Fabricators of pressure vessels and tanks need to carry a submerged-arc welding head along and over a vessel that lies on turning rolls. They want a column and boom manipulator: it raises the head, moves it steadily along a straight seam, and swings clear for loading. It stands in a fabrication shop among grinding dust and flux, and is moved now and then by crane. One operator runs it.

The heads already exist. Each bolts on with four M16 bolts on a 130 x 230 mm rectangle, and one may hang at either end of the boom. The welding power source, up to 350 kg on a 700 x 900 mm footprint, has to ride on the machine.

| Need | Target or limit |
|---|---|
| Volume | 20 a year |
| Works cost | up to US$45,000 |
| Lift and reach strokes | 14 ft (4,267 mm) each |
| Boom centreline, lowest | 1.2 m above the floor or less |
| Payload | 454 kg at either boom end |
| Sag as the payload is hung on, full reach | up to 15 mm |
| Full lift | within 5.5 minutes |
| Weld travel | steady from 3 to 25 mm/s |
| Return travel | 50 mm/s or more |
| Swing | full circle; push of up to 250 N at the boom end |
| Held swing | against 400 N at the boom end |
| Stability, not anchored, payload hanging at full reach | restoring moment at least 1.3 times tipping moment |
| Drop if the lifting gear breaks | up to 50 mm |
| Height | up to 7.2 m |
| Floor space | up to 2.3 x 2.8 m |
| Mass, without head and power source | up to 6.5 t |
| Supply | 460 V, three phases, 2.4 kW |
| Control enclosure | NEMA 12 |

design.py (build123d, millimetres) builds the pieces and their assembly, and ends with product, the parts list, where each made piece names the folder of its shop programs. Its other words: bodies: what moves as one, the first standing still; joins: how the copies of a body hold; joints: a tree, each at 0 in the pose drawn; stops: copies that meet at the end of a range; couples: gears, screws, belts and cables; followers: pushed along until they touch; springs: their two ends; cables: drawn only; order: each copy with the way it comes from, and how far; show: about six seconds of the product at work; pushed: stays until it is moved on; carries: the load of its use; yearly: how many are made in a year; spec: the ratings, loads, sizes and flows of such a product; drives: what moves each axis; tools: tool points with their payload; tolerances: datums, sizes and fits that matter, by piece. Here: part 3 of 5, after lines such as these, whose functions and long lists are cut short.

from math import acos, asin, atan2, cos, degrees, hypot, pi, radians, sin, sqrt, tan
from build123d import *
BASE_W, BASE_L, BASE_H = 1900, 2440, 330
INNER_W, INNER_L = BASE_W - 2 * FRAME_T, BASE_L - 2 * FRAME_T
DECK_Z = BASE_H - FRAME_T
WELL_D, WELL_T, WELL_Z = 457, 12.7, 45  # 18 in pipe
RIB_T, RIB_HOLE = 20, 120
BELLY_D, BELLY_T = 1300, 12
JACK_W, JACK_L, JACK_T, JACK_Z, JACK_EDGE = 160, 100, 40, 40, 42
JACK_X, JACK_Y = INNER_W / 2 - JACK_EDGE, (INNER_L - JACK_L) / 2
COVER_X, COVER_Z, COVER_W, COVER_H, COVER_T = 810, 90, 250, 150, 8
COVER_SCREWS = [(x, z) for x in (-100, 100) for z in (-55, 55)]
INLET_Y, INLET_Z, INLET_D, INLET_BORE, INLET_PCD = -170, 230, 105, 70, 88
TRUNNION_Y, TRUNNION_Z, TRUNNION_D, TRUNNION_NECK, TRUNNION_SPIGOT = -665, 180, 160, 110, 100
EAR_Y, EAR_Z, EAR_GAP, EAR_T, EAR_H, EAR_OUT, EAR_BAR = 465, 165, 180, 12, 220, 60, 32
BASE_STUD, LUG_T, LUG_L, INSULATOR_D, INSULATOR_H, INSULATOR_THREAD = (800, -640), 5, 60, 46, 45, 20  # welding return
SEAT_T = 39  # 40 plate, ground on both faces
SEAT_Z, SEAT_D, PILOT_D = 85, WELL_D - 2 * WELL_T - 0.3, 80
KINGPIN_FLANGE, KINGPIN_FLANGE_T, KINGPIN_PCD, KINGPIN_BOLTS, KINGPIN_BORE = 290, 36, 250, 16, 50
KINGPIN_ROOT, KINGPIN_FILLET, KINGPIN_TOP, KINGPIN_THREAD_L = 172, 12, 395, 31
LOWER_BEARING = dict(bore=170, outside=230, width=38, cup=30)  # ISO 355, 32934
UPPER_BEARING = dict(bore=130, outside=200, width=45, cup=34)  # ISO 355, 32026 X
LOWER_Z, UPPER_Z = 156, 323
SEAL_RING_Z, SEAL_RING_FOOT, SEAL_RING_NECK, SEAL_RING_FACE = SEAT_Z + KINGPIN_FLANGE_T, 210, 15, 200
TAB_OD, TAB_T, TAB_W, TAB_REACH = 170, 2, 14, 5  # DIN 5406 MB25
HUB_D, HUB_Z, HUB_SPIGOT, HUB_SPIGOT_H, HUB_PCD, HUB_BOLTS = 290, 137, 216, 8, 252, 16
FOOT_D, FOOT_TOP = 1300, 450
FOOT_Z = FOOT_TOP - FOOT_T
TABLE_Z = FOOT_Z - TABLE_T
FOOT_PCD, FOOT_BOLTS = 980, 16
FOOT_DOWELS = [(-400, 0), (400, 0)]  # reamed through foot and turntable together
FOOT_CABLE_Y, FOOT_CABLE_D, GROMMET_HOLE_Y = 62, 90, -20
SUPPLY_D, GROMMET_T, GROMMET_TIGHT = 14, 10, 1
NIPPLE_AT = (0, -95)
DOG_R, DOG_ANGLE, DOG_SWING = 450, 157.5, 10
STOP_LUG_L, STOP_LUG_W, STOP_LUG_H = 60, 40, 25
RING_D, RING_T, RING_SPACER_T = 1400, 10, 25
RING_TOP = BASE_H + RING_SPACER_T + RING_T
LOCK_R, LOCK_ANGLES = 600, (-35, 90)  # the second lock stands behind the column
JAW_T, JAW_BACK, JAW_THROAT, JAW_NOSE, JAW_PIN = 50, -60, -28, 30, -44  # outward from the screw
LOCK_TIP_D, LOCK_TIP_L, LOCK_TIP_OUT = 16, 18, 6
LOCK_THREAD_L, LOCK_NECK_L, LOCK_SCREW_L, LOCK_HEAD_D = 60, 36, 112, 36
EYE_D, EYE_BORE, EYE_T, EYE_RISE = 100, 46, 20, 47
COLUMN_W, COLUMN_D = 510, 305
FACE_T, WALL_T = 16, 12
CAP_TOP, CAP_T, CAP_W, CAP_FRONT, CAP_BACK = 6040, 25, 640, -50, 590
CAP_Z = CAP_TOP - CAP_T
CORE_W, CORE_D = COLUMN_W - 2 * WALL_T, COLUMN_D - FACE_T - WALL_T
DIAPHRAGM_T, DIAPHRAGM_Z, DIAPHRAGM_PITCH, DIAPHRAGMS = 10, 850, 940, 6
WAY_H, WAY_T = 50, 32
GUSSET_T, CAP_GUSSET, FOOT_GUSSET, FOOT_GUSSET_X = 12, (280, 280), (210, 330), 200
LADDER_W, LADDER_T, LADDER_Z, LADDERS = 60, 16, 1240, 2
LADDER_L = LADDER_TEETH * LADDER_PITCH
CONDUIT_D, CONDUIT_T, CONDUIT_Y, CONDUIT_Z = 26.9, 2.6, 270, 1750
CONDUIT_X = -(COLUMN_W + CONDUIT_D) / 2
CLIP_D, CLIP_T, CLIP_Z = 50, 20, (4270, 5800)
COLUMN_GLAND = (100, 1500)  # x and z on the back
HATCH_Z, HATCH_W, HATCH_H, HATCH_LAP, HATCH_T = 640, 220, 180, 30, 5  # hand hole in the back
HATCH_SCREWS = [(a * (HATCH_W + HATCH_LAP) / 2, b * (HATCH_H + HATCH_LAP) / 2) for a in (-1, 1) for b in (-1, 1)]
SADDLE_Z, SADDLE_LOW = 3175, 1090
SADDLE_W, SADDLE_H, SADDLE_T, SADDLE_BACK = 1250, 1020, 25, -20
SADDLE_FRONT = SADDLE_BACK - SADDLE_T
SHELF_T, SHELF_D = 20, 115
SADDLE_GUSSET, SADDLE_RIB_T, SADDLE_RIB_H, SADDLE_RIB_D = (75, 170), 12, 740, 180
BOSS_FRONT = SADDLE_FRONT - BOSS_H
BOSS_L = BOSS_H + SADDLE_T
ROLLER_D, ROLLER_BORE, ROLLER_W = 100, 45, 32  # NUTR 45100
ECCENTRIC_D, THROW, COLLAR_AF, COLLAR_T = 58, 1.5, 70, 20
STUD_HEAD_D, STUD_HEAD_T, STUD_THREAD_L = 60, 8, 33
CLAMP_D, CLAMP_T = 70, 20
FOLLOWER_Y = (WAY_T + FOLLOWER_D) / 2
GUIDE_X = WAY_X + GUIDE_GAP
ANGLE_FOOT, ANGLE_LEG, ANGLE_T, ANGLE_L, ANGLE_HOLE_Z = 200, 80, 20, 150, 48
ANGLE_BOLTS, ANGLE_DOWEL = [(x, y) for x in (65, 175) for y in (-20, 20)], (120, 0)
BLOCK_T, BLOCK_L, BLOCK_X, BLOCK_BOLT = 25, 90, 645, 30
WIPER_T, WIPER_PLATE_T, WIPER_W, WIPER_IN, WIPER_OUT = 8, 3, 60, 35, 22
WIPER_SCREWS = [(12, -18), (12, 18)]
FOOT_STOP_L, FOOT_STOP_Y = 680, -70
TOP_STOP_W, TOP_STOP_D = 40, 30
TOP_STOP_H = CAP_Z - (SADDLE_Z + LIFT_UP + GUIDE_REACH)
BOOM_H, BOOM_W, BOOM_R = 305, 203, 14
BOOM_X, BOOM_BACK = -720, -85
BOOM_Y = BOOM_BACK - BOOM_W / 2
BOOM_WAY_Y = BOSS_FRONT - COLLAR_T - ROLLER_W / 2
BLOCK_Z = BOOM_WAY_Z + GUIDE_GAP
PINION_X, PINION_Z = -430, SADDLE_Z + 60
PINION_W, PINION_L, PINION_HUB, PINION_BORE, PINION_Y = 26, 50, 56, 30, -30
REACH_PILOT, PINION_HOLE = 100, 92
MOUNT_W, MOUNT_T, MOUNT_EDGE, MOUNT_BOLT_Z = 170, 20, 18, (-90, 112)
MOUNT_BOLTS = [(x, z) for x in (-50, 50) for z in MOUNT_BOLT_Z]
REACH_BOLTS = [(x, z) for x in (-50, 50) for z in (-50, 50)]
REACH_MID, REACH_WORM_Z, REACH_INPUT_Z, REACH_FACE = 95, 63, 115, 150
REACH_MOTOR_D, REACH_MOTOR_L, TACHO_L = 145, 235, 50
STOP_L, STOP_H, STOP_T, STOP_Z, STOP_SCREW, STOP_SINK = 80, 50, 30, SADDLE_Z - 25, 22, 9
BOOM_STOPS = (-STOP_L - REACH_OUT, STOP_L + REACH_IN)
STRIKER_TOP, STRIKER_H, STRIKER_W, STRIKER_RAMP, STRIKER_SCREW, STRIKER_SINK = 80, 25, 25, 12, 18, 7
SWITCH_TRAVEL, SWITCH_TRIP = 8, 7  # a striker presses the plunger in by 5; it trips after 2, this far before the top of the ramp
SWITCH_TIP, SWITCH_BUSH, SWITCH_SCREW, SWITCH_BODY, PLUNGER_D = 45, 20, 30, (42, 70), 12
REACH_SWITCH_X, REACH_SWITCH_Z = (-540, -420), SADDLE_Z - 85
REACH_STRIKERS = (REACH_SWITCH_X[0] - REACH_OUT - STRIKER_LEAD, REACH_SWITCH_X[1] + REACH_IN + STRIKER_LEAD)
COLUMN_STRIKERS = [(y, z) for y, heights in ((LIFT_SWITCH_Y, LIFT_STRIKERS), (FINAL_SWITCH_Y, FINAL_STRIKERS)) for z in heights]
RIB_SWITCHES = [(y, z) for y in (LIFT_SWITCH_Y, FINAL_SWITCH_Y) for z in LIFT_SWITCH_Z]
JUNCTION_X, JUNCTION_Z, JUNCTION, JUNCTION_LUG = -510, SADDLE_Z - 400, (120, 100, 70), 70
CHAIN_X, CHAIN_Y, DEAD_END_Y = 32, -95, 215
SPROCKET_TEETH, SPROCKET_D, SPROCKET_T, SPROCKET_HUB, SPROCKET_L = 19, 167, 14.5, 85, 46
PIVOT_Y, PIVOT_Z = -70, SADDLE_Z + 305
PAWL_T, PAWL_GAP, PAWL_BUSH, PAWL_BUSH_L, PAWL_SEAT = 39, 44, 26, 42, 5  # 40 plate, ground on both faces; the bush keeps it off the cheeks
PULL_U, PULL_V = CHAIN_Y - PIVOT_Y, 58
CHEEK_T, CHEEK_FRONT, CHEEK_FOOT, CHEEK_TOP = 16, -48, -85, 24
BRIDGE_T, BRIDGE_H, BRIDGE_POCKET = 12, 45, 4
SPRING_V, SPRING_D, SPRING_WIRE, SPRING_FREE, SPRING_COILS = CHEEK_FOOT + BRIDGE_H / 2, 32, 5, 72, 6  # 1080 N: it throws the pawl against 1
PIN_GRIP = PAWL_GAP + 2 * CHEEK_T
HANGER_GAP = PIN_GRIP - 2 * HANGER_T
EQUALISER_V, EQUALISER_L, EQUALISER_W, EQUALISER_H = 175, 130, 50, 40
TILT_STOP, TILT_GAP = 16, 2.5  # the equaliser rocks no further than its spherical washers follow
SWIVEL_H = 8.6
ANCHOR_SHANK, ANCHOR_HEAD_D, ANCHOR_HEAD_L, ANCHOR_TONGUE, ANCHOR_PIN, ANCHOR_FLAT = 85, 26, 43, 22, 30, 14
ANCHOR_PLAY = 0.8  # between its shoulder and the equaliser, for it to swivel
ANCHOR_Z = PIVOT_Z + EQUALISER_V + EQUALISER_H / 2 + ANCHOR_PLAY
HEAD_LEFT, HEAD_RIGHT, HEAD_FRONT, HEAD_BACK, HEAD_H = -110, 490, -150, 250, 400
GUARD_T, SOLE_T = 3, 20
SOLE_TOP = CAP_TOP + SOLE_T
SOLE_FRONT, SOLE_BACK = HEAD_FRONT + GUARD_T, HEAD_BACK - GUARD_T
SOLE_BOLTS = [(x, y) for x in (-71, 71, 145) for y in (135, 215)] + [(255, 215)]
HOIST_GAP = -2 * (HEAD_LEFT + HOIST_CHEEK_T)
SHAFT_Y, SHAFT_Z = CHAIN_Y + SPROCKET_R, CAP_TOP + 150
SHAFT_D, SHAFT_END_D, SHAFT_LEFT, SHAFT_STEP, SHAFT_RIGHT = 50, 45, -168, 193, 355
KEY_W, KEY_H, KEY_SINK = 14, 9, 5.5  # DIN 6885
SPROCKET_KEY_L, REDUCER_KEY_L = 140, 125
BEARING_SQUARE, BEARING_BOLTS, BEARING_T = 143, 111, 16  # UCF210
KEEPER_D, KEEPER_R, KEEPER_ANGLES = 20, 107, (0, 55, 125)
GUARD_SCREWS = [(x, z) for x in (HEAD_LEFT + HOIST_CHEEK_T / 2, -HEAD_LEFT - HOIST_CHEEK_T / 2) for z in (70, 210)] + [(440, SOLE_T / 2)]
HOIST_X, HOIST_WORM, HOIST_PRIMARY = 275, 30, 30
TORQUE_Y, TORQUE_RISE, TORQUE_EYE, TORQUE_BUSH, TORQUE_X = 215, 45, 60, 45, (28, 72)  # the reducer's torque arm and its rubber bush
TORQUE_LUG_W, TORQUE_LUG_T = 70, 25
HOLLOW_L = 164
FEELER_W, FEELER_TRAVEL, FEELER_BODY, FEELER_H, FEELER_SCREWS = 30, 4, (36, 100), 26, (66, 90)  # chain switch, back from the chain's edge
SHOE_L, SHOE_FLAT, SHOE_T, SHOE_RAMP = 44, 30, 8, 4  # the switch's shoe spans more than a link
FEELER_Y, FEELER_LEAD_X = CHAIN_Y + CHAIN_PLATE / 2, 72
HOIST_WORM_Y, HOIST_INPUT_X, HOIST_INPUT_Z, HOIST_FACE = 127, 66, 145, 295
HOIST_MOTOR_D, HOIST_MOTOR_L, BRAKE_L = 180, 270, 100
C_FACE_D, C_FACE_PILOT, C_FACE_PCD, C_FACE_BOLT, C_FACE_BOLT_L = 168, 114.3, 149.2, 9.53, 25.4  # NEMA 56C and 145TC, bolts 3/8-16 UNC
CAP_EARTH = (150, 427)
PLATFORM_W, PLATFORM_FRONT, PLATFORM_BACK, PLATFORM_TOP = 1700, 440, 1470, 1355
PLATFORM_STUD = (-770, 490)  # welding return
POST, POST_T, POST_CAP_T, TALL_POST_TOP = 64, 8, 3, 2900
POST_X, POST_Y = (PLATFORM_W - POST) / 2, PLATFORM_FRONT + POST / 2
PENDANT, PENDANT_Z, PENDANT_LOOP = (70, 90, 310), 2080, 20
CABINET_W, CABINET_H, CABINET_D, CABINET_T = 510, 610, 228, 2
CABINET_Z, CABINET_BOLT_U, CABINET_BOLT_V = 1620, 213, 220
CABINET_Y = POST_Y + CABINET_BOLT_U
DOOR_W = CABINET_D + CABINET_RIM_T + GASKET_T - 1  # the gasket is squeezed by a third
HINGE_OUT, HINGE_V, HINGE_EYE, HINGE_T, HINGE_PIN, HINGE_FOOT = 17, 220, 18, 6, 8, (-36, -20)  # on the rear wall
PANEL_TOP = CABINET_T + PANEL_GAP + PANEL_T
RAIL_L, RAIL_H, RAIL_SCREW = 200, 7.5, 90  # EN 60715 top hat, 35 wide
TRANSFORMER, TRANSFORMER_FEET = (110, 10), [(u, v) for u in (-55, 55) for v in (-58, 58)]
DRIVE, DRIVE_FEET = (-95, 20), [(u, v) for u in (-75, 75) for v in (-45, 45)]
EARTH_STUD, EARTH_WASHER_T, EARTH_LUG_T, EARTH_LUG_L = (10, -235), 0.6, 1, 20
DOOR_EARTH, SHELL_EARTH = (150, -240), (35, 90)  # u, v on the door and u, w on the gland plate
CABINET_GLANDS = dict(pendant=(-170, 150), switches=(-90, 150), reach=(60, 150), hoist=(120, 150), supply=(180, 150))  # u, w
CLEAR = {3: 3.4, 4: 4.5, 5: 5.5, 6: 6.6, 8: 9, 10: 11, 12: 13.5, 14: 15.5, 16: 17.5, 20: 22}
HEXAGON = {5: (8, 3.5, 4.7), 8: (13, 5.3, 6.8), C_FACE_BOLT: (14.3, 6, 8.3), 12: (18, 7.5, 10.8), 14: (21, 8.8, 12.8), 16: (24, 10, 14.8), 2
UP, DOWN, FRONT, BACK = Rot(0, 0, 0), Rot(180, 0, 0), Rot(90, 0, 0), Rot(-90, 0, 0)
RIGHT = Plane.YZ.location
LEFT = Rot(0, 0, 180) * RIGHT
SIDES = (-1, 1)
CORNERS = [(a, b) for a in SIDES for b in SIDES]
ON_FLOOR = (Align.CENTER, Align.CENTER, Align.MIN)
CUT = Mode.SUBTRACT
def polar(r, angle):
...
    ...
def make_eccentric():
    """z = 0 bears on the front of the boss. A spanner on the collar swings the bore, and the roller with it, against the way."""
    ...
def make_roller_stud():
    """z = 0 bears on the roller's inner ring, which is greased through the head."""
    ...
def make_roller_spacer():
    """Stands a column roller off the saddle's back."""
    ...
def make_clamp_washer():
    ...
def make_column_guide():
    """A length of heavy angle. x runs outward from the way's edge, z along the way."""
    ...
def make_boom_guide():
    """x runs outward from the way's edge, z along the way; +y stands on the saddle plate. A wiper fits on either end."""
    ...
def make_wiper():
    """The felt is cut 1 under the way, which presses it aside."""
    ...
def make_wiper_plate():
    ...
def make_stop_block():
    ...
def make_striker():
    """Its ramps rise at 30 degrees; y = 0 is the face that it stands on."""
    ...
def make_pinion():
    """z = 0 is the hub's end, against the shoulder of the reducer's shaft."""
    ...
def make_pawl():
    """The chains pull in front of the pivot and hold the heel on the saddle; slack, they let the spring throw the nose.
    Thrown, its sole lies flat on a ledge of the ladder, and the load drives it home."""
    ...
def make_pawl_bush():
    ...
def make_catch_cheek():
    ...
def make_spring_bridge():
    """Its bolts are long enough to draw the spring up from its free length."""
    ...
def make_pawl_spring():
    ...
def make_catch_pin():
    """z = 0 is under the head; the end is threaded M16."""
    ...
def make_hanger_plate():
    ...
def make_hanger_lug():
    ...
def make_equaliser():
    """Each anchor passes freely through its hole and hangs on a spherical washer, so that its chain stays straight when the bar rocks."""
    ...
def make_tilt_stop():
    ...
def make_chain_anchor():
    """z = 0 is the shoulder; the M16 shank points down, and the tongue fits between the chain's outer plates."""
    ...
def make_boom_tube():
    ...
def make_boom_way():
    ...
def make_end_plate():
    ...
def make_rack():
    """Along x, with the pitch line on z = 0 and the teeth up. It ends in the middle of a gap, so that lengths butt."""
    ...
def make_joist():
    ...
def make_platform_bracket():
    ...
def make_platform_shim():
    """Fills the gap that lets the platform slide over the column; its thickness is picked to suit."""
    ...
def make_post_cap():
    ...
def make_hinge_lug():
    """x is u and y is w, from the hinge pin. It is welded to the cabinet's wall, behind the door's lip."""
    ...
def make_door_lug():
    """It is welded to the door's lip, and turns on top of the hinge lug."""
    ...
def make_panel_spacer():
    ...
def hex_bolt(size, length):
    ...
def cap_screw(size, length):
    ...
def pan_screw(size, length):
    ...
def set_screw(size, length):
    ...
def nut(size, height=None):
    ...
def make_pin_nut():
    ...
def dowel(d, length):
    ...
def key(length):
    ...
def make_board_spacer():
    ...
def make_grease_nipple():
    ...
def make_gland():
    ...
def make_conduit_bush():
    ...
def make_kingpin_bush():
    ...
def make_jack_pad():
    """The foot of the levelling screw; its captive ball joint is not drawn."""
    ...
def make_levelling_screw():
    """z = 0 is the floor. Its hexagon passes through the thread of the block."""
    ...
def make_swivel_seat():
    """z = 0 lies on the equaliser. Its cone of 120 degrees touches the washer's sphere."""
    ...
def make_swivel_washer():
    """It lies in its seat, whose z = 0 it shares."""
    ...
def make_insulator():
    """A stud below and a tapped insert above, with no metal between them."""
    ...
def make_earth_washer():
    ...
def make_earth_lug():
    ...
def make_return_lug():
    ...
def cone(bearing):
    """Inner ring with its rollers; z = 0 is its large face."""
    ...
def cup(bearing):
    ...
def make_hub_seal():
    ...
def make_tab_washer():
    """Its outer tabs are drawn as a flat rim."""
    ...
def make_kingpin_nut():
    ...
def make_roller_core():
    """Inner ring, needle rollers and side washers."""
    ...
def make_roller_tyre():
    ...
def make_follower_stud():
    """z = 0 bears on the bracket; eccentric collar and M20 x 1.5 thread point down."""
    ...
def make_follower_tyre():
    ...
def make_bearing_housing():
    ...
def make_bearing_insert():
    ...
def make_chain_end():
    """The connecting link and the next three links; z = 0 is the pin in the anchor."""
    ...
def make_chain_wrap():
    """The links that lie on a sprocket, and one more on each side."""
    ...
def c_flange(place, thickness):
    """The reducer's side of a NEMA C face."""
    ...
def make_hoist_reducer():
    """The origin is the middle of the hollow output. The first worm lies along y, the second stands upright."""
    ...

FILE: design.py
def make_torque_bush():
    """Rubber between two steel sleeves; the bolt clamps the inner one."""
    length, sleeve, outside = TORQUE_X[1] - TORQUE_X[0], 15, TORQUE_BUSH / 2
    with BuildPart() as part:
        turn([(10.1, 0), (sleeve, 0), (sleeve, 2), (outside, 2), (outside, length - 2), (sleeve, length - 2), (sleeve, length), (10.1, length)])
    return part.part


def make_hoist_wheel():
    """Along z, keyway on +x."""
    with BuildPart() as part:
        rod(70, 0, 0, (-HOLLOW_L / 2, HOLLOW_L / 2))
        rod(2 * (HOIST_WORM_Y - 25.25), 0, 0, (-22, 22))
        Hole(SHAFT_END_D / 2)
        block((0, SHAFT_END_D / 2 + KEY_H - KEY_SINK + 0.3), (-KEY_W / 2, KEY_W / 2), (-HOLLOW_L / 2, HOLLOW_L / 2), CUT)
    return part.part


def make_hoist_worm():
    with BuildPart() as part:
        rod(30, 0, 0, (-100, HOIST_INPUT_Z + 30))
        rod(50, 0, 0, (-55, 55))
        rod(2 * (HOIST_INPUT_X - 15.25), 0, 0, (HOIST_INPUT_Z - 12, HOIST_INPUT_Z + 12))
    return part.part


def quill_bore(shaft):
    rod(shaft, 0, 0, (-1, 58), CUT)
    block((0, shaft / 2 + 2.6), (-2.4, 2.4), (-1, 58), CUT)


def make_hoist_input():
    """z = 0 is the motor's face."""
    worm = HOIST_FACE - HOIST_WORM_Y
    with BuildPart() as part:
        rod(40, 0, 0, (6, worm - 30))
        rod(62, 0, 0, (70, 86))  # bearing
        rod(30, 0, 0, (worm - 30, worm + 29))
        rod(20, 0, 0, (worm, worm + 50))
        quill_bore(22.2)
    return part.part


def motor_frame(d, length, core, shaft):
    """z = 0 is the C face; the frame lies below it."""
    turn([(0, 4), (C_FACE_PILOT / 2, 4), (C_FACE_PILOT / 2, 0), (C_FACE_D / 2, 0), (C_FACE_D / 2, -22), (d / 2, -30), (d / 2, 8 - length), (d / 2 - 8, -length), (0, -length)])
    rod(shaft + 3.1, 0, 0, (-length, 4), CUT)
    rod(core + 1, 0, 0, (45 - length, -45), CUT)
    with Locations(*bolt_circle(C_FACE_PCD, 4, 45)):
        Cylinder(C_FACE_BOLT / 2, 36, mode=CUT)


def motor_rotor(length, core, shaft):
    rod(shaft + 3, 0, 0, (-length - 30, 4))
    rod(core, 0, 0, (45.1 - length, -45.1))
    rod(shaft, 0, 0, (0, 56))
    block((0, shaft / 2 + 2.2), (-2.4, 2.4), (12, 52))


def make_hoist_motor():
    with BuildPart() as part:
        motor_frame(HOIST_MOTOR_D - 20, HOIST_MOTOR_L, 95, 22.2)
        with BuildSketch(Plane.XY.offset(-45)):  # cooling fins
            with PolarLocations(HOIST_MOTOR_D / 2 - 6, 24):
                Rectangle(12, 4)
        extrude(amount=70 - HOIST_MOTOR_L)
        block((-135, -75), (-45, 45), (-175, -85))  # terminal box
        rod(26, (-155, -135), 0, -130)
    return part.part


def make_hoist_rotor():
    with BuildPart() as part:
        motor_rotor(HOIST_MOTOR_L, 95, 22.2)
        rod(120, 0, 0, (-HOIST_MOTOR_L - 30, -HOIST_MOTOR_L - 20))  # brake disc
    return part.part


def make_hoist_brake():
    with BuildPart() as part:
        turn([(0, 0), (HOIST_MOTOR_D / 2 - 4, 0), (HOIST_MOTOR_D / 2 - 4, 15 - BRAKE_L), (HOIST_MOTOR_D / 2 - 19, -BRAKE_L), (0, -BRAKE_L)])
        rod(30, 0, 0, (-35, 0), CUT)
        rod(124, 0, 0, (-30.2, -19.8), CUT)
        rod(16, (-100, -80), 0, -50)
    return part.part


def make_reach_reducer():
    """The origin is on the output axis, in the mounting face. A helical pair drives the worm, which lies along x."""
    y, worm, top = REACH_MID, REACH_WORM_Z, REACH_INPUT_Z
    with BuildPart() as part:
        block((-75, 75), (y - 58, y + 58), (-68, worm + 30))
        fillet(part.edges().filter_by(Axis.Y), 22)
        rod(166, 0, (0, 24), 0)
        rod(110, 0, (0, y + 64), 0)
        rod(REACH_PILOT - 0.05, 0, (-5, 0), 0)
        rod(86, (-116, -72), y, worm)
        rod(66, (14 - REACH_FACE, -72), y, top)
        c_flange(Pos(-REACH_FACE, y, top) * RIGHT, 14)
        for d, *span in ((40.1, 0, (-5, y + 50.1), 0), (105, 0, (y - 12.1, y + 12.1), 0), (20.1, (-110.1, 62.1), y, worm), (31, (-38, 38), y, worm), (78, (-107, -83), y, worm), (29.6, (-REACH_FACE, -82.9), y, top), (47.1, (15.9 - REACH_FACE, 28.1 - REACH_FACE), y, top)):
            rod(d, *span, CUT)
        for x, z in REACH_BOLTS:
            rod(10, x, (0, 21), z, CUT)
    return part.part


def make_reach_wheel():
    """Along z, from the mounting face out to the pinion, with the key on +x."""
    shoulder = SADDLE_BACK + MOUNT_T - PINION_Y
    with BuildPart() as part:
        rod(40, 0, 0, (-REACH_MID - 50, shoulder))
        rod(2 * (REACH_WORM_Z - 13.25), 0, 0, (-REACH_MID - 12, -REACH_MID + 12))
        rod(PINION_BORE - 0.02, 0, 0, (shoulder, shoulder + PINION_L - 2))
        block((0, PINION_BORE / 2 + 3), (-4, 4), (shoulder + 4, shoulder + PINION_L - 6))
    return part.part


def make_reach_worm():
    with BuildPart() as part:
        rod(20, 0, 0, (-110, 62))
        rod(26, 0, 0, (-35, 35))
        rod(2 * (REACH_INPUT_Z - REACH_WORM_Z - 15), 0, 0, (-105, -85))
    return part.part


def make_reach_input():
    with BuildPart() as part:
        rod(29.5, 0, 0, (6, REACH_FACE - 83))
        rod(47, 0, 0, (16, 28))  # bearing
        quill_bore(15.9)
    return part.part


def make_reach_motor():
    with BuildPart() as part:
        motor_frame(REACH_MOTOR_D, REACH_MOTOR_L, 80, 15.9)
        block((-35, 35), (-110, -65), (-165, -95))  # terminal box
        rod(24, 0, (-128, -110), -130)
        rod(26, (-82, -60), 0, 28 - REACH_MOTOR_L)  # brush caps
        rod(26, (60, 82), 0, 28 - REACH_MOTOR_L)
    return part.part


def make_reach_rotor():
    with BuildPart() as part:
        motor_rotor(REACH_MOTOR_L, 80, 15.9)
    return part.part


def make_tachometer():
    with BuildPart() as part:
        turn([(0, 0), (42, 0), (42, 6 - TACHO_L), (36, -TACHO_L), (0, -TACHO_L)])
        rod(20, 0, 0, (-32, 0), CUT)
        rod(14, 0, (-55, -38), -25)
    return part.part


# ---------------------------------------------------------------- bought: electrics

def make_limit_switch():
    """z = 0 lies on the panel, and the bush passes through it."""
    side, length = SWITCH_BODY
    with BuildPart() as part:
        plate(2 * SWITCH_SCREW + 16, side, 5, 6)
        holes(CLEAR[6], [(s * SWITCH_SCREW, 0) for s in SIDES])
        plate(side, side, length, 4)
        rod(SWITCH_BUSH, 0, 0, (-30, 0))
        rod(16, 0, 0, (length, length + 14))
        rod(PLUNGER_D + 0.1, 0, 0, (-30, 10), CUT)
        rod(PLUNGER_D + 4, 0, 0, (0, 4 + SWITCH_TRAVEL), CUT)
    return part.part


def make_switch_plunger():
    with BuildPart() as part:
        with Locations((0, 0, PLUNGER_D / 2 - SWITCH_TIP)):
            Sphere(PLUNGER_D / 2)
        rod(PLUNGER_D, 0, 0, (PLUNGER_D / 2 - SWITCH_TIP, 0))
        rod(PLUNGER_D + 3, 0, 0, (0, 4))
    return part.part


def make_chain_switch():
    """It lies on the sole behind a lifting chain; y = 0 is the chain's back."""
    front, back = FEELER_BODY
    with BuildPart() as part:
        block((-FEELER_W / 2, FEELER_W / 2), FEELER_BODY, (0, FEELER_H))
        fillet(part.edges().filter_by(Axis.Z), 3)
        rod(12, (-FEELER_W / 2 - 5, FEELER_W / 2 + 5), sum(FEELER_SCREWS) / 2, FEELER_H / 2)  # an entry on each side
        holes(CLEAR[6], [(0, y) for y in FEELER_SCREWS])
        rod(10.1, 0, (front, front + 10), FEELER_H / 2 + 1, CUT)
        rod(14, 0, (front + 8, front + 12 + 2 * FEELER_TRAVEL), FEELER_H / 2 + 1, CUT)
    return part.part


def make_chain_feeler():
    """The taut chain holds its shoe pressed in; a slack or broken one lets it spring out."""
    collar = FEELER_BODY[0] + 8 + FEELER_TRAVEL
    with BuildPart() as part:
        with BuildSketch(Plane.YZ):
            with Locations((0, FEELER_H / 2 + 1)):
                Polygon((0, SHOE_FLAT / 2), (0, -SHOE_FLAT / 2), (SHOE_RAMP, -SHOE_L / 2), (SHOE_T, -SHOE_L / 2), (SHOE_T, SHOE_L / 2), (SHOE_RAMP, SHOE_L / 2), align=None)
        extrude(amount=FEELER_W / 2, both=True)
        rod(10, 0, (SHOE_T, collar), FEELER_H / 2 + 1)
        rod(13, 0, (collar, collar + 4), FEELER_H / 2 + 1)
    return part.part


JUNCTION_ENTRIES = [(-42, 28), (-14, 28), (14, 28), (42, 28), (-14, -22), (-42, -22), (28, -22)]


def make_junction_box():
    w, h, d = JUNCTION
    with BuildPart() as part:
        plate(2 * JUNCTION_LUG + 18, 30, 5, 6)
        holes(CLEAR[6], [(s * JUNCTION_LUG, 0) for s in SIDES])
        plate(w, h, d, 8)
        for x, y in JUNCTION_ENTRIES:
            rod(18, x, y, (d, d + 14))
    return part.part


def make_inlet():
    with BuildPart() as part:
        turn([(0, -55), (INLET_BORE / 2 - 1, -55), (INLET_BORE / 2 - 1, 0), (INLET_D / 2, 0), (INLET_D / 2, 5), (36, 5), (36, 14), (31, 14), (31, -25), (0, -25)])
        holes(CLEAR[5], bolt_circle(INLET_PCD, 4, 45))
        for x, y in bolt_circle(34, 4):
            rod(6, x, y, (-25, 0))
    return part.part


def make_pendant():
    """Its back lies on x = 0. Four buttons, two selectors, the speed knob and the stop button face -x."""
    deep, wide, high = PENDANT
    with BuildPart() as part:
        block((-deep, 0), (-wide / 2, wide / 2), (0, high))
        fillet(part.edges().filter_by(Axis.X), 12)
        eye = (-deep / 2 - 8, -deep / 2 + 6)
        block(eye, (-18, 18), (high, high + 2 * PENDANT_LOOP))
        rod(16, eye, 0, high + PENDANT_LOOP, CUT)
        for s in SIDES:
            for k in range(3):
                rod(24, (-deep - 8, -deep), 20 * s, 45 + 55 * k)
            block((-deep - 20, -deep), (20 * s - 3, 20 * s + 3), (145, 165))
        rod(30, (-deep - 18, -deep), 0, high - 88)
        rod(40, (-deep - 22, -deep), 0, high - 38)
        rod(24, -deep / 2, 0, (-30, 0))
    return part.part


def make_rail():
    half = [(13.5, 0), (13.5, RAIL_H - 1), (17.5, RAIL_H - 1), (17.5, RAIL_H), (12.5, RAIL_H), (12.5, 1)]
    with BuildPart() as part:
        extrude(outline(half + [(-y, z) for y, z in half[::-1]], Plane.YZ), amount=RAIL_L / 2, both=True)
        holes(CLEAR[5], [(s * RAIL_SCREW, 0) for s in SIDES])
    return part.part


def rail_device(width, depth, poles, height=80):
    """z = 0 is the top of the rail, over whose flanges its two latches snap. Terminal screws lie in both shoulders."""
    shoulder = 0.7 * depth
    with BuildPart() as part:
        block((-width / 2, width / 2), (-height / 2, height / 2), (-4, shoulder))
        block((-width / 2, width / 2), (-height / 4, height / 4), (shoulder, depth))
        block((-width / 2, width / 2), (-17.5, 17.5), (-1, 0), CUT)
        block((-width / 2, width / 2), (-16.9, 16.9), (-4, 0), CUT)
        for s in SIDES:
            for y in (15, 19):
                block((-width / 2, width / 2), (s * y, s * (y + 2.5)), (-4 if y > 17.5 else 0, 16), CUT)
        with Locations((0, 0, shoulder)):
            with GridLocations(width / poles, 0.75 * height, poles, 2):
                Cylinder(3, 8, mode=CUT)
    return part.part


def make_transformer():
    with BuildPart() as part:
        plate(140, 132, 3, 4)
        holes(CLEAR[5], TRANSFORMER_FEET)
        block((-75, 75), (-45, 45), (3, 120))
        block((-42, 42), (-65, 65), (22, 100))
    return part.part


def make_thyristor_drive():
    with BuildPart() as part:
        plate(166, 110, 3, 3)
        holes(CLEAR[5], DRIVE_FEET)
        block((-66, 66), (-55, 55), (3, 50))
        with Locations((0, 0, 50)):
            with GridLocations(12, 0, 11, 1):
                Box(3, 90, 22, align=ON_FLOOR)
    return part.part


def operator(top):
    """z = 0 lies on the wall; an M22 barrel passes through it."""
    with BuildPart() as part:
        turn([(0, -16), (11, -16), (11, 0), *top])
    return part.part


def make_isolator_knob():
    with BuildPart() as part:
        add(operator([(32, 0), (32, 8), (22, 10), (22, 16), (0, 16)]))
        block((-6, 6), (-28, 28), (16, 36))
    return part.part


def make_stop_button():
    return operator([(15, 0), (15, 10), (9, 10), (9, 20), (20, 20), (20, 28), (14, 34), (0, 36)])


def contact_block(side):
    with BuildPart() as part:
        block((-side / 2, side / 2), (-side / 2, side / 2), (-55, 0))
        rod(22, 0, 0, (-17, 0), CUT)
    return part.part


# ---------------------------------------------------------------- places

SADDLE = Pos(0, 0, SADDLE_Z)
CATCH = Pos(0, PIVOT_Y, PIVOT_Z)
HOIST = Pos(HOIST_X, SHAFT_Y, SHAFT_Z)
HOIST_MOTOR = HOIST * Pos(HOIST_INPUT_X, HOIST_FACE, HOIST_INPUT_Z) * FRONT
REACH = Pos(PINION_X, SADDLE_BACK + MOUNT_T, PINION_Z)
REACH_MOTOR = REACH * Pos(-REACH_FACE, REACH_MID, REACH_INPUT_Z) * RIGHT
SHAFT = Pos(0, SHAFT_Y, SHAFT_Z)
KEY_UP = Rot(0, 0, 90)
CABINET = Pos(PLATFORM_W / 2, CABINET_Y, CABINET_Z) * RIGHT
PANEL = CABINET * Pos(0, 0, PANEL_TOP)
ON_RAIL = PANEL * Pos(0, 0, RAIL_H)
REAR_WALL = CABINET * Pos(CABINET_W / 2, 0, 0)
OUTWARD = {-1: LEFT, 1: RIGHT}
UPWARD = {-1: DOWN, 1: UP}
ENDWARD = {-1: FRONT, 1: BACK}

JACKS = [Pos(a * JACK_X, b * JACK_Y, 0) * Rot(0, 0, 90 - 90 * a) for a, b in CORNERS]
JACK_COVERS = [Pos(a * COVER_X, b * BASE_L / 2, COVER_Z) * ENDWARD[b] for a, b in CORNERS]
INLET = Pos(-BASE_W / 2, INLET_Y, INLET_Z) * LEFT
LOCKS = [Pos(*polar(LOCK_R, a), RING_TOP) for a in LOCK_ANGLES]
DOG = Rot(0, 0, DOG_ANGLE) * Pos(DOG_R, 0, BASE_H)
HATCH = Pos(0, COLUMN_D, HATCH_Z) * BACK

TORQUE_ARM = Pos(HOIST_X + TORQUE_X[0], SHAFT_Y + TORQUE_Y, SOLE_TOP + TORQUE_RISE) * RIGHT
SHAFT_END = HOIST * Pos(HOLLOW_L / 2, 0, 0) * RIGHT
FEELERS = [Pos(s * CHAIN_X, FEELER_Y, SOLE_TOP) for s in SIDES]
LOWER_RACE, UPPER_RACE = Pos(0, 0, LOWER_Z), Pos(0, 0, UPPER_Z + UPPER_BEARING["width"]) * DOWN
FLANGE_BEARINGS = [SHAFT * Pos(-s * HEAD_LEFT, 0, 0) * OUTWARD[s] * KEY_UP for s in SIDES]
SPROCKETS = [SHAFT * Pos(s * (CHAIN_X - SPROCKET_T / 2), 0, 0) * OUTWARD[s] * KEY_UP for s in SIDES]
PINION = Pos(PINION_X, PINION_Y, PINION_Z) * FRONT * KEY_UP

# A seat has z = 0 on the front of the boss, where a spanner reaches the collar, and the throw along the way. Column rollers come first; they run behind the saddle.
SEATS = [SADDLE * Pos(x, BOSS_FRONT, z) * FRONT * KEY_UP for x, z in COLUMN_BOSSES] + [SADDLE * Pos(x, BOSS_FRONT, z) * FRONT for x, z in BOOM_BOSSES]
ON_COLLAR, BEHIND_BOSS = Pos(THROW, 0, COLLAR_T), Pos(THROW, 0, -BOSS_L) * DOWN
SPACERS = [seat * BEHIND_BOSS for seat in SEATS[:4]]
ROLLERS = [place * Pos(0, 0, COLLAR_T) for place in SPACERS] + [seat * ON_COLLAR for seat in SEATS[4:]]
CLAMPS = [seat * ON_COLLAR for seat in SEATS[:4]] + [seat * BEHIND_BOSS for seat in SEATS[4:]]
COLUMN_GUIDES = [SADDLE * Pos(a * GUIDE_X, WAY_T / 2, b * SADDLE_H / 2) * Plane((0, 0, 0), (a, 0, 0), (0, 0, b)).location for a, b in CORNERS]
BOOM_GUIDES = [SADDLE * Pos(a * BLOCK_X, BOOM_WAY_Y, b * BLOCK_Z) * Plane((0, 0, 0), (0, 0, b), (-b, 0, 0)).location for a, b in CORNERS]
FOLLOWERS = [guide * Pos(0, s * FOLLOWER_Y, ANGLE_HOLE_Z) * LEFT for guide in COLUMN_GUIDES for s in SIDES] + [guide * Pos(0, s * FOLLOWER_Y, 0) * LEFT for guide in BOOM_GUIDES for s in SIDES]
FOLLOWER_NUTS = [place * Pos(0, 0, -(ANGLE_T if k < 8 else BLOCK_T)) * DOWN for k, place in enumerate(FOLLOWERS)]
WIPERS = [guide * Pos(0, 0, ANGLE_LEG) for guide in COLUMN_GUIDES] + [guide * UPWARD[-a * b] * Pos(0, 0, BLOCK_L / 2) for guide, (a, b) in zip(BOOM_GUIDES, CORNERS)]
# Switches and strikers: two for the lift, two for the reach, and the lift's two final limits
ON_RIB = [Pos(-GUIDE_X - SADDLE_RIB_T, y, z) * LEFT * KEY_UP for y, z in RIB_SWITCHES]
ON_COLUMN = [Pos(-COLUMN_W / 2, y, z) * LEFT * KEY_UP for y, z in COLUMN_STRIKERS]
SWITCHES = ON_RIB[:2] + [Pos(x, SADDLE_BACK, REACH_SWITCH_Z) * BACK for x in REACH_SWITCH_X] + ON_RIB[2:]
STRIKERS = ON_COLUMN[:2] + [Pos(x, BOOM_BACK, REACH_SWITCH_Z) * BACK for x in REACH_STRIKERS] + ON_COLUMN[2:]
STOPS = [Pos(0, SADDLE_FRONT, STOP_Z) * FRONT] + [Pos(x, BOOM_BACK, STOP_Z) * BACK for x in BOOM_STOPS]
JUNCTION_BOX = Pos(JUNCTION_X, SADDLE_BACK, JUNCTION_Z) * BACK * Rot(0, 0, 180)
CATCH_PINS = [CATCH * Pos(PIN_GRIP / 2, 0, 0) * RIGHT, CATCH * Pos(PIN_GRIP / 2, PULL_U, PULL_V) * RIGHT, CATCH * Pos(0, PULL_U + PIN_GRIP / 2, EQUALISER_V) * BACK]
BRIDGE = CATCH * Pos(0, CHEEK_FRONT, SPRING_V) * FRONT
ANCHORS = [Pos(s * CHAIN_X, CHAIN_Y, ANCHOR_Z) for s in SIDES] + [Pos(s * CHAIN_X, DEAD_END_Y, CAP_TOP) * DOWN for s in SIDES]
SWIVELS = [place * Pos(0, 0, -ANCHOR_PLAY - EQUALISER_H) * DOWN for place in ANCHORS[:2]]
ANCHOR_NUTS = [place * Pos(0, 0, SWIVEL_H) for place in SWIVELS] + [place * Pos(0, 0, -SOLE_T) * DOWN for place in ANCHORS[2:]]
JAM_NUTS = [place * Pos(0, 0, HEXAGON[16][2]) for place in ANCHOR_NUTS]
GLANDS = [Pos(COLUMN_GLAND[0], COLUMN_D, COLUMN_GLAND[1]) * BACK] + [CABINET * Pos(u, -CABINET_H / 2, w) * FRONT for u, w in CABINET_GLANDS.values()] + [Pos(CONDUIT_X, CONDUIT_Y, CAP_TOP)]
PENDANT_AT = Pos(POST_X - POST / 2, POST_Y, PENDANT_Z)
HINGES = [CABINET * Pos(CABINET_W / 2 + HINGE_OUT, s * HINGE_V, CABINET_D) * FRONT for s in SIDES]
RETURN_POSTS = [Pos(*BASE_STUD, BASE_H), Pos(*PLATFORM_STUD, PLATFORM_TOP)]
RETURN_LUGS = [post * Pos(0, 0, INSULATOR_H + k * LUG_T) * Rot(0, 0, a) for post, angles in zip(RETURN_POSTS, ((-90, 180), (180, -90))) for k, a in enumerate(angles)]

# Earth points: tapped in panel and cap, then a screw and nut through gland plate and door
EARTHS = [PANEL * Pos(*EARTH_STUD), Pos(*CAP_EARTH, CAP_TOP), CABINET * Pos(SHELL_EARTH[0], CABINET_T - CABINET_H / 2, SHELL_EARTH[1]) * BACK, CABINET * Pos(*DOOR_EARTH, DOOR_W) * DOWN]
ON_LUG = Pos(0, 0, EARTH_WASHER_T + EARTH_LUG_T)

if __name__ == "__main__":
    base_end, jack_cover, jack_block, jack_pad, trunnion, ear, ear_bar = make_base_end(), make_jack_cover(), make_jack_block(), make_jack_pad(), make_trunnion(), make_lashing_ear(), make_lashing_bar()
    cross_rib, long_rib, diagonal_rib, lock_screw, lock_eye, lock_tip = make_cross_rib(), make_long_rib(), make_diagonal_rib(), make_lock_screw(), make_lock_eye(), make_lock_tip()
    diaphragm, column_way, cap_gusset, foot_gusset, top_stop = make_diaphragm(), make_column_way(), make_cap_gusset(), make_foot_gusset(), make_top_stop()
    hoist_cheek, keeper, sprocket, chain_wrap, housing, insert = make_hoist_cheek(), make_chain_keeper(), make_sprocket(), make_chain_wrap(), make_bearing_housing(), make_bearing_insert()
    boss, shelf, saddle_gusset, eccentric, stud, clamp_washer = make_roller_boss(), make_saddle_shelf(), make_saddle_gusset(), make_eccentric(), make_roller_stud(), make_clamp_washer()
    roller_core, roller_tyre, follower_stud, follower_tyre = make_roller_core(), make_roller_tyre(), make_follower_stud(), make_follower_tyre()
    column_guide, boom_guide, felt, wiper_plate, stop_block, striker = make_column_guide(), make_boom_guide(), make_wiper(), make_wiper_plate(), make_stop_block(), make_striker()
    catch_cheek, catch_pin, pin_nut, hanger_plate, hanger_lug, anchor, chain_end = make_catch_cheek(), make_catch_pin(), make_pin_nut(), make_hanger_plate(), make_hanger_lug(), make_chain_anchor(), make_chain_end()
    boom_way, end_plate, rack, joist, bracket, post_cap = make_boom_way(), make_end_plate(), make_rack(), make_joist(), make_platform_bracket(), make_post_cap()
    switch, plunger, gland, rail, panel_spacer, board_spacer = make_limit_switch(), make_switch_plunger(), make_gland(), make_rail(), make_panel_spacer(), make_board_spacer()
    bolts = {size: hex_bolt(*size) for size in ((20, 70), (20, 50), (16, 40), (14, 35), (12, 45), (12, 40), (12, 30), (12, 25), (8, 40), (8, 25), (8, 16))}
    caps = {size: cap_screw(*size) for size in ((16, 70), (16, 40), (10, 25), (8, 30), (6, 35), (6, 25), (6, 20), (6, 16))}
    pans = {size: pan_screw(*size) for size in ((6, 12), (5, 12), (5, 8), (3, 6))}
    motor_bolt, return_lug, earth_washer, earth_lug, earth_nut = hex_bolt(C_FACE_BOLT, C_FACE_BOLT_L), make_return_lug(), make_earth_washer(), make_earth_lug(), nut(5)
    jack_nut, thin_nut, anchor_nut, jam_nut = nut(24, 12), nut(20, 10), nut(16), nut(16, 8)
    foot_dowel, guide_dowel, sprocket_screw, insert_screw = dowel(16, 60), dowel(10, 35), set_screw(10, 12), set_screw(8, 8)
    levelling_screw, lock_jaw, ladder, clip, roller_spacer, nipple = make_levelling_screw(), make_lock_jaw(), make_ladder(), make_conduit_clip(), make_roller_spacer(), make_grease_nipple()
    tilt_stop, swivel_seat, swivel_washer, chain_switch, chain_feeler = make_tilt_stop(), make_swivel_seat(), make_swivel_washer(), make_chain_switch(), make_chain_feeler()
    shim, insulator, hinge_lug, door_lug, hinge_pin = make_platform_shim(), make_insulator(), make_hinge_lug(), make_door_lug(), dowel(HINGE_PIN, 16)
    rib_at = lambda angle: Rot(0, 0, angle) * Pos(WELL_D / 2, RIB_T / 2, WELL_Z) * FRONT

    assembly = Compound(children=[
        Pos(0, 0, DECK_Z) * make_deck(),  # Deck-1
        Pos(INNER_W / 2, 0, 0) * RIGHT * make_base_side(),  # Base side-1
        Pos(-BASE_W / 2, 0, 0) * RIGHT * make_inlet_side(),  # Inlet side-1
        *[Rot(0, 0, a) * Pos(0, -INNER_L / 2, 0) * FRONT * base_end for a in (0, 180)],  # Base end
        Pos(0, 0, WELL_Z) * make_well(),  # Well-1
        Pos(0, 0, SEAT_Z - SEAT_T) * make_kingpin_seat(),  # Kingpin seat-1
        *[rib_at(a) * cross_rib for a in (180, 0)],  # Cross rib
        *[rib_at(a) * long_rib for a in (270, 90)],  # Long rib
        *[rib_at(degrees(atan2(b, a))) * diagonal_rib for a, b in CORNERS],  # Diagonal rib
        Pos(0, 0, WELL_Z - BELLY_T) * make_belly_plate(),  # Belly plate-1
        Pos(0, 0, BASE_H) * make_ring_spacer(),  # Ring spacer-1
        Pos(0, 0, RING_TOP - RING_T) * make_lock_ring(),  # Lock ring-1
        DOG * make_stop_dog(),  # Stop dog-1
        *[place * Pos(0, 0, JACK_Z) * jack_block for place in JACKS],  # Jack block
        *[place * jack_pad for place in JACKS],  # Jack pad
        *[place * levelling_screw for place in JACKS],  # Levelling screw
        *[place * Pos(0, 0, JACK_Z + JACK_T) * jack_nut for place in JACKS],  # Levelling nut
        *[place * jack_cover for place in JACK_COVERS],  # Jack cover
        *[place * Pos(x, z, COVER_T) * bolts[8, 25] for place in JACK_COVERS for x, z in COVER_SCREWS],  # Cover bolt
        *[Pos(s * BASE_W / 2, TRUNNION_Y, TRUNNION_Z) * OUTWARD[s] * trunnion for s in SIDES],  # Trunnion
        *[Pos(a * BASE_W / 2, EAR_Y + b * (EAR_GAP + EAR_T) / 2, EAR_Z) * Rot(0, 0, 90 - 90 * a) * Pos(0, EAR_T / 2, 0) * FRONT * ear for a, b in CORNERS],  # Lashing ear
        *[Pos(s * (BASE_W / 2 + EAR_OUT / 2 + 3), EAR_Y + EAR_GAP / 2 + EAR_T + 6, EAR_Z) * FRONT * ear_bar for s in SIDES],  # Lashing bar
        INLET * make_inlet(),  # Supply inlet-1
        *[INLET * Pos(x, y, 5) * pans[5, 12] for x, y in bolt_circle(INLET_PCD, 4, 45)],  # Inlet screw
        *[place * insulator for place in RETURN_POSTS],  # Return insulator
        *[place * return_lug for place in RETURN_LUGS],  # Return lug
        *[place * Pos(0, 0, INSULATOR_H + 2 * LUG_T) * bolts[12, 25] for place in RETURN_POSTS],  # Return bolt

        Pos(0, 0, SEAT_Z) * make_kingpin(),  # Kingpin-1
        Pos(0, 0, SEAT_Z - GROMMET_T) * make_kingpin_grommet(),  # Kingpin grommet-1
        *[Pos(x, y, SEAT_Z + KINGPIN_FLANGE_T) * bolts[20, 70] for x, y in bolt_circle(KINGPIN_PCD, KINGPIN_BOLTS)],  # Kingpin bolt
        Pos(0, 0, KINGPIN_TOP) * DOWN * make_kingpin_bush(),  # Kingpin bush-1
        Pos(0, 0, SEAL_RING_Z) * make_seal_ring(),  # Seal ring-1
        LOWER_RACE * cone(LOWER_BEARING),  # Lower cone-1
        LOWER_RACE * cup(LOWER_BEARING),  # Lower cup-1
        UPPER_RACE * cone(UPPER_BEARING),  # Upper cone-1
        UPPER_RACE * cup(UPPER_BEARING),  # Upper cup-1
        Pos(0, 0, UPPER_Z + UPPER_BEARING["width"]) * make_tab_washer(),  # Tab washer-1
        Pos(0, 0, UPPER_Z + UPPER_BEARING["width"] + TAB_T) * make_kingpin_nut(),  # Kingpin nut-1
        Pos(0, 0, HUB_Z) * make_hub(),  # Hub-1
        Pos(0, 0, HUB_Z) * make_hub_seal(),  # Hub seal-1
        Pos(0, 0, TABLE_Z) * make_turntable(),  # Turntable-1
        Rot(0, 0, DOG_ANGLE - 180) * Pos(DOG_R, 0, TABLE_Z - STOP_LUG_H) * make_stop_lug(),  # Stop lug-1
        *[Pos(x, y, FOOT_Z - 17) * caps[16, 70] for x, y in bolt_circle(HUB_PCD, HUB_BOLTS)],  # Hub screw
        Pos(0, 0, FOOT_Z) * make_foot(),  # Foot-1
        Pos(0, FOOT_CABLE_Y, FOOT_TOP - GROMMET_T) * make_foot_grommet(),  # Foot grommet-1
        *[Pos(x, y, FOOT_TOP) * bolts[20, 70] for x, y in bolt_circle(FOOT_PCD, FOOT_BOLTS, 180 / FOOT_BOLTS)],  # Foot bolt
        *[Pos(x, y, FOOT_TOP - 60) * foot_dowel for x, y in FOOT_DOWELS],  # Foot dowel
        *[place * nipple for place in [Pos(*NIPPLE_AT, FOOT_TOP), *[roller * Pos(0, 0, ROLLER_W + STUD_HEAD_T) for roller in ROLLERS]]],  # Grease nipple
        *[place * Rot(0, 0, a) * Pos(0, JAW_T / 2, 0) * FRONT * lock_jaw for place, a in zip(LOCKS, LOCK_ANGLES)],  # Lock jaw
        *[Pos(*polar(LOCK_R + JAW_PIN, a), FOOT_TOP - 60) * foot_dowel for a in LOCK_ANGLES],  # Jaw pin
        *[place * Pos(0, 0, LOCK_TIP_OUT) * lock_screw for place in LOCKS],  # Lock screw
        *[place * lock_tip for place in LOCKS],  # Lock tip
        *[place * Pos(0, EYE_T / 2, LOCK_TIP_OUT + LOCK_SCREW_L + EYE_RISE) * FRONT * lock_eye for place in LOCKS],  # Lock eye

        Pos(0, FACE_T, FOOT_TOP) * FRONT * make_column_face(),  # Column face-1
        Pos(0, COLUMN_D, FOOT_TOP) * FRONT * make_column_back(),  # Column back-1
        HATCH * make_column_cover(),  # Column cover-1
        *[HATCH * Pos(x, z, HATCH_T) * bolts[8, 16] for x, z in HATCH_SCREWS],  # Column cover bolt
        Pos(-COLUMN_W / 2, 0, FOOT_TOP) * RIGHT * make_column_left(),  # Column left-1
        Pos(CORE_W / 2, 0, FOOT_TOP) * RIGHT * make_column_right(),  # Column right-1
        *[Pos(0, FACE_T + CORE_D / 2, DIAPHRAGM_Z + k * DIAPHRAGM_PITCH) * diaphragm for k in range(DIAPHRAGMS)],  # Diaphragm
        *[Rot(0, 0, 90 - 90 * s) * Pos(COLUMN_W / 2, s * WAY_T / 2, FOOT_TOP) * column_way for s in SIDES],  # Column way
        *[Pos(0, 0, LADDER_Z + k * LADDER_L) * FRONT * KEY_UP * ladder for k in range(LADDERS)],  # Ladder
        Pos(0, 0, CAP_Z) * make_cap(),  # Cap-1
        *[Pos(s * (COLUMN_W - GUSSET_T) / 2 + GUSSET_T / 2, COLUMN_D, CAP_Z) * RIGHT * DOWN * cap_gusset for s in SIDES],  # Cap gusset
        *[Pos(s * FOOT_GUSSET_X - GUSSET_T / 2, COLUMN_D, FOOT_TOP) * RIGHT * foot_gusset for s in SIDES],  # Foot gusset
        Pos(0, FOOT_STOP_Y, FOOT_TOP) * make_foot_stop(),  # Foot stop-1
        *[Pos(s * (CAP_W - TOP_STOP_W) / 2, CAP_FRONT + TOP_STOP_D / 2, CAP_Z - TOP_STOP_H) * top_stop for s in SIDES],  # Top stop
        Pos(CONDUIT_X, CONDUIT_Y, CONDUIT_Z) * make_conduit(),  # Conduit-1
        Pos(CONDUIT_X, CONDUIT_Y, CONDUIT_Z) * make_conduit_bush(),  # Conduit bush-1
        *[Pos(CONDUIT_X, CONDUIT_Y, z) * clip for z in CLIP_Z],  # Conduit clip

        Pos(0, 0, CAP_TOP) * make_hoist_sole(),  # Hoist sole-1
        *[Pos(x, y, SOLE_TOP) * caps[16, 40] for x, y in SOLE_BOLTS],  # Sole screw
        *[Pos(x, 0, SOLE_TOP) * RIGHT * hoist_cheek for x in (HEAD_LEFT, HOIST_GAP / 2)],  # Hoist cheek
        *[SHAFT * Pos(-HOIST_GAP / 2, *polar(KEEPER_R, a)) * RIGHT * keeper for a in KEEPER_ANGLES],  # Chain keeper
        SHAFT * RIGHT * KEY_UP * make_hoist_shaft(),  # Hoist shaft-1
        SHAFT * Pos(0, 0, SHAFT_D / 2 - KEY_SINK) * key(SPROCKET_KEY_L),  # Sprocket key-1
        HOIST * Pos(0, 0, SHAFT_END_D / 2 - KEY_SINK) * key(REDUCER_KEY_L),  # Reducer key-1
        *[place * sprocket for place in SPROCKETS],  # Sprocket
        SHAFT * Pos(SPROCKET_T / 2 - CHAIN_X, 0, 0) * RIGHT * KEY_UP * make_sprocket_spacer(),  # Sprocket spacer-1
        *[place * Pos(SHAFT_D / 2 + KEY_H - KEY_SINK + 12, 0, (SPROCKET_T + SPROCKET_L) / 2) * RIGHT * sprocket_screw for place in SPROCKETS],  # Sprocket set screw
        *[place * housing for place in FLANGE_BEARINGS],  # Flange bearing
        *[place * insert for place in FLANGE_BEARINGS],  # Bearing insert
        *[place * Pos(SHAFT_D / 2 + 8 - 0.015, 0, 47.5) * RIGHT * insert_screw for place in FLANGE_BEARINGS],  # Insert set screw
        *[place * Pos(a * BEARING_BOLTS / 2, b * BEARING_BOLTS / 2, BEARING_T) * bolts[14, 35] for place in FLANGE_BEARINGS for a, b in CORNERS],  # Bearing bolt
        HOIST * make_hoist_reducer(),  # Hoist reducer-1
        HOIST * RIGHT * KEY_UP * make_hoist_wheel(),  # Hoist wheel-1
        HOIST * Pos(0, HOIST_WORM_Y, 0) * make_hoist_worm(),  # Hoist worm-1
        HOIST_MOTOR * make_hoist_input(),  # Hoist input-1
        TORQUE_ARM * Pos(0, 0, -TORQUE_LUG_T) * make_torque_lug(),  # Torque lug-1
        TORQUE_ARM * make_torque_bush(),  # Torque bush-1
        TORQUE_ARM * Pos(0, 0, TORQUE_X[1] - TORQUE_X[0]) * bolts[20, 70],  # Reducer bolt-1
        SHAFT_END * Pos(0, 0, CLAMP_T) * bolts[20, 50],  # Shaft bolt-1
        *[place * chain_switch for place in FEELERS],  # Chain switch
        *[place * chain_feeler for place in FEELERS],  # Chain feeler
        *[place * Pos(0, y, FEELER_H) * caps[6, 35] for place in FEELERS for y in FEELER_SCREWS],  # Chain switch screw
        HOIST_MOTOR * make_hoist_motor(),  # Hoist motor-1
        HOIST_MOTOR * make_hoist_rotor(),  # Hoist rotor-1
        HOIST_MOTOR * Pos(0, 0, -HOIST_MOTOR_L) * make_hoist_brake(),  # Hoist brake-1
        *[motor * Pos(x, y, 14) * motor_bolt for motor in (HOIST_MOTOR, REACH_MOTOR) for x, y in bolt_circle(C_FACE_PCD, 4, 45)],  # Motor bolt
        Pos(0, SOLE_BACK, CAP_TOP) * FRONT * make_guard_roof(),  # Guard roof-1
        Pos(0, SOLE_FRONT, CAP_TOP) * FRONT * make_guard_front(),  # Guard front-1
        Pos(0, HEAD_BACK, CAP_TOP) * FRONT * make_guard_back(),  # Guard back-1
        *[Pos(x, y, CAP_TOP + z) * ENDWARD[s] * bolts[8, 16] for s, y in zip(SIDES, (HEAD_FRONT, HEAD_BACK)) for x, z in GUARD_SCREWS],  # Guard bolt

        SADDLE * Pos(0, SADDLE_BACK, 0) * FRONT * make_saddle_plate(),  # Saddle plate-1
        *[SADDLE * Pos(x, SADDLE_BACK, z) * FRONT * boss for x, z in COLUMN_BOSSES + BOOM_BOSSES],  # Roller boss
        *[SADDLE * Pos(a * GUIDE_X, WAY_T / 2, b * (SADDLE_H - SHELF_T) / 2) * Rot(0, 90 - 90 * a, 0) * Pos(0, 0, -SHELF_T / 2) * shelf for a, b in CORNERS],  # Saddle shelf
        *[SADDLE * Pos(a * (SADDLE_W - SADDLE_RIB_T) / 2, SADDLE_BACK, b * (SADDLE_H / 2 - SHELF_T)) * RIGHT * UPWARD[-b] * Pos(0, 0, -SADDLE_RIB_T / 2) * saddle_gusset for a, b in CORNERS],  # Saddle gusset
        SADDLE * Pos(-GUIDE_X - SADDLE_RIB_T, SADDLE_BACK, 0) * RIGHT * make_switch_rib(),  # Switch rib-1
        SADDLE * Pos(GUIDE_X, SADDLE_BACK, 0) * RIGHT * make_saddle_rib(),  # Saddle rib-1
        *[place * eccentric for place in SEATS],  # Eccentric
        *[place * roller_spacer for place in SPACERS],  # Roller spacer
        *[place * roller_core for place in ROLLERS],  # Roller core
        *[place * roller_tyre for place in ROLLERS],  # Roller tyre
        *[place * Pos(0, 0, ROLLER_W) * stud for place in ROLLERS],  # Roller stud
        *[place * clamp_washer for place in [*CLAMPS, SHAFT_END]],  # Clamp washer
        *[place * Pos(0, 0, CLAMP_T) * bolts[20, 70] for place in CLAMPS[:4]],  # Long stud bolt
        *[place * Pos(0, 0, CLAMP_T) * bolts[20, 50] for place in CLAMPS[4:]],  # Stud bolt
        *[place * column_guide for place in COLUMN_GUIDES],  # Column guide
        *[place * Pos(x, y, ANGLE_T) * bolts[16, 40] for place in COLUMN_GUIDES for x, y in ANGLE_BOLTS],  # Column guide bolt
        *[place * Pos(*ANGLE_DOWEL, ANGLE_T - 35) * guide_dowel for place in COLUMN_GUIDES],  # Column guide dowel
        *[place * boom_guide for place in BOOM_GUIDES],  # Boom guide
        *[SADDLE * Pos(x, SADDLE_BACK, z) * BACK * bolts[12, 45] for x, z in BLOCK_BOLTS],  # Boom guide bolt
        *[SADDLE * Pos(x, SADDLE_BACK, z) * FRONT * guide_dowel for x, z in BLOCK_DOWELS],  # Boom guide dowel
        *[place * follower_stud for place in FOLLOWERS],  # Follower stud
        *[place * follower_tyre for place in FOLLOWERS],  # Follower tyre
        *[place * thin_nut for place in FOLLOWER_NUTS],  # Follower nut
        *[place * felt for place in WIPERS],  # Wiper
        *[place * Pos(0, 0, WIPER_T) * wiper_plate for place in WIPERS],  # Wiper plate

        *[place * Pos(x, y, WIPER_T + WIPER_PLATE_T) * caps[6, 20] for place in WIPERS for x, y in WIPER_SCREWS],  # Wiper screw
        REACH * make_reach_reducer(),  # Reach reducer-1
        REACH * FRONT * KEY_UP * make_reach_wheel(),  # Reach wheel-1
        REACH * Pos(0, REACH_MID, REACH_WORM_Z) * RIGHT * make_reach_worm(),  # Reach worm-1
        REACH_MOTOR * make_reach_input(),  # Reach input-1
        REACH * FRONT * make_reducer_plate(),  # Reducer plate-1
        *[REACH * Pos(x, 11 - MOUNT_T, z) * FRONT * caps[10, 25] for x, z in REACH_BOLTS],  # Reducer screw
        *[REACH * Pos(x, 0, z) * BACK * bolts[12, 40] for x, z in MOUNT_BOLTS],  # Reducer plate bolt
        REACH_MOTOR * make_reach_motor(),  # Reach motor-1
        REACH_MOTOR * make_reach_rotor(),  # Reach rotor-1
        REACH_MOTOR * Pos(0, 0, -REACH_MOTOR_L) * make_tachometer(),  # Tachometer-1
        PINION * make_pinion(),  # Pinion-1
        PINION * Pos(PINION_BORE / 2 + 3 + 10, 0, (PINION_L - PINION_W) / 2) * RIGHT * set_screw(6, 10),  # Pinion set screw-1
        *[place * switch for place in SWITCHES],  # Limit switch
        *[place * plunger for place in SWITCHES],  # Switch plunger
        *[place * Pos(s * SWITCH_SCREW, 0, 5) * caps[6, 16] for place in SWITCHES for s in SIDES],  # Switch screw
        JUNCTION_BOX * make_junction_box(),  # Junction box-1
        *[JUNCTION_BOX * Pos(s * JUNCTION_LUG, 0, 5) * caps[6, 16] for s in SIDES],  # Junction screw
        *[place * stop_block for place in STOPS],  # Stop block
        *[place * Pos(s * STOP_SCREW, 0, STOP_T - STOP_SINK) * caps[8, 30] for place in STOPS for s in SIDES],  # Stop screw
        *[place * Pos(0, STRIKER_W / 2, 0) * FRONT * striker for place in STRIKERS],  # Striker
        *[place * Pos(s * STRIKER_SCREW, 0, STRIKER_H - STRIKER_SINK) * caps[6, 25] for place in STRIKERS for s in SIDES],  # Striker screw

        *[CATCH * Pos(x, 0, 0) * RIGHT * catch_cheek for x in (-PIN_GRIP / 2, PAWL_GAP / 2)],  # Catch cheek
        CATCH * Pos(-PAWL_T / 2, 0, 0) * RIGHT * make_pawl(),  # Pawl-1
        CATCH * Pos(-PAWL_BUSH_L / 2, 0, 0) * RIGHT * make_pawl_bush(),  # Pawl bush-1
        BRIDGE * make_spring_bridge(),  # Spring bridge-1
        *[BRIDGE * Pos(s * (PAWL_GAP + CHEEK_T) / 2, 0, BRIDGE_T) * bolts[8, 40] for s in SIDES],  # Bridge bolt
        BRIDGE * Pos(0, 0, BRIDGE_POCKET) * DOWN * make_pawl_spring(),  # Pawl spring-1
        *[place * catch_pin for place in CATCH_PINS],  # Catch pin
        *[place * Pos(0, 0, -PIN_GRIP) * DOWN * pin_nut for place in CATCH_PINS],  # Pin nut
        *[CATCH * Pos(0, PULL_U + y, 0) * FRONT * hanger_plate for y in (-HANGER_GAP / 2, PIN_GRIP / 2)],  # Hanger plate
        *[CATCH * Pos(x, PULL_U, 0) * RIGHT * hanger_lug for x in (-PIN_GRIP / 2, PAWL_GAP / 2)],  # Hanger lug
        *[CATCH * Pos(s * (EQUALISER_L - TILT_STOP) / 2, PULL_U + HANGER_GAP / 2, EQUALISER_V - (EQUALISER_H + TILT_STOP) / 2 - TILT_GAP) * FRONT * tilt_stop for s in SIDES],  # Tilt stop
        CATCH * Pos(0, PULL_U, EQUALISER_V) * make_equaliser(),  # Equaliser-1
        *[place * swivel_seat for place in SWIVELS],  # Swivel seat
        *[place * swivel_washer for place in SWIVELS],  # Swivel washer
        *[place * anchor for place in ANCHORS],  # Chain anchor
        *[place * jam_nut for place in JAM_NUTS],  # Jam nut
        *[place * anchor_nut for place in ANCHOR_NUTS],  # Anchor nut
        *[place * Pos(0, 0, ANCHOR_PIN) * chain_end for place in ANCHORS],  # Chain end
        *[SHAFT * Pos(s * CHAIN_X, 0, 0) * chain_wrap for s in SIDES],  # Chain wrap

        SADDLE * Pos(BOOM_X, BOOM_Y, 0) * make_boom_tube(),  # Boom tube-1
        *[SADDLE * Pos(BOOM_X, BOOM_WAY_Y, s * BOOM_H / 2) * Plane((0, 0, 0), (0, 0, s), (1, 0, 0)).location * boom_way for s in SIDES],  # Boom way
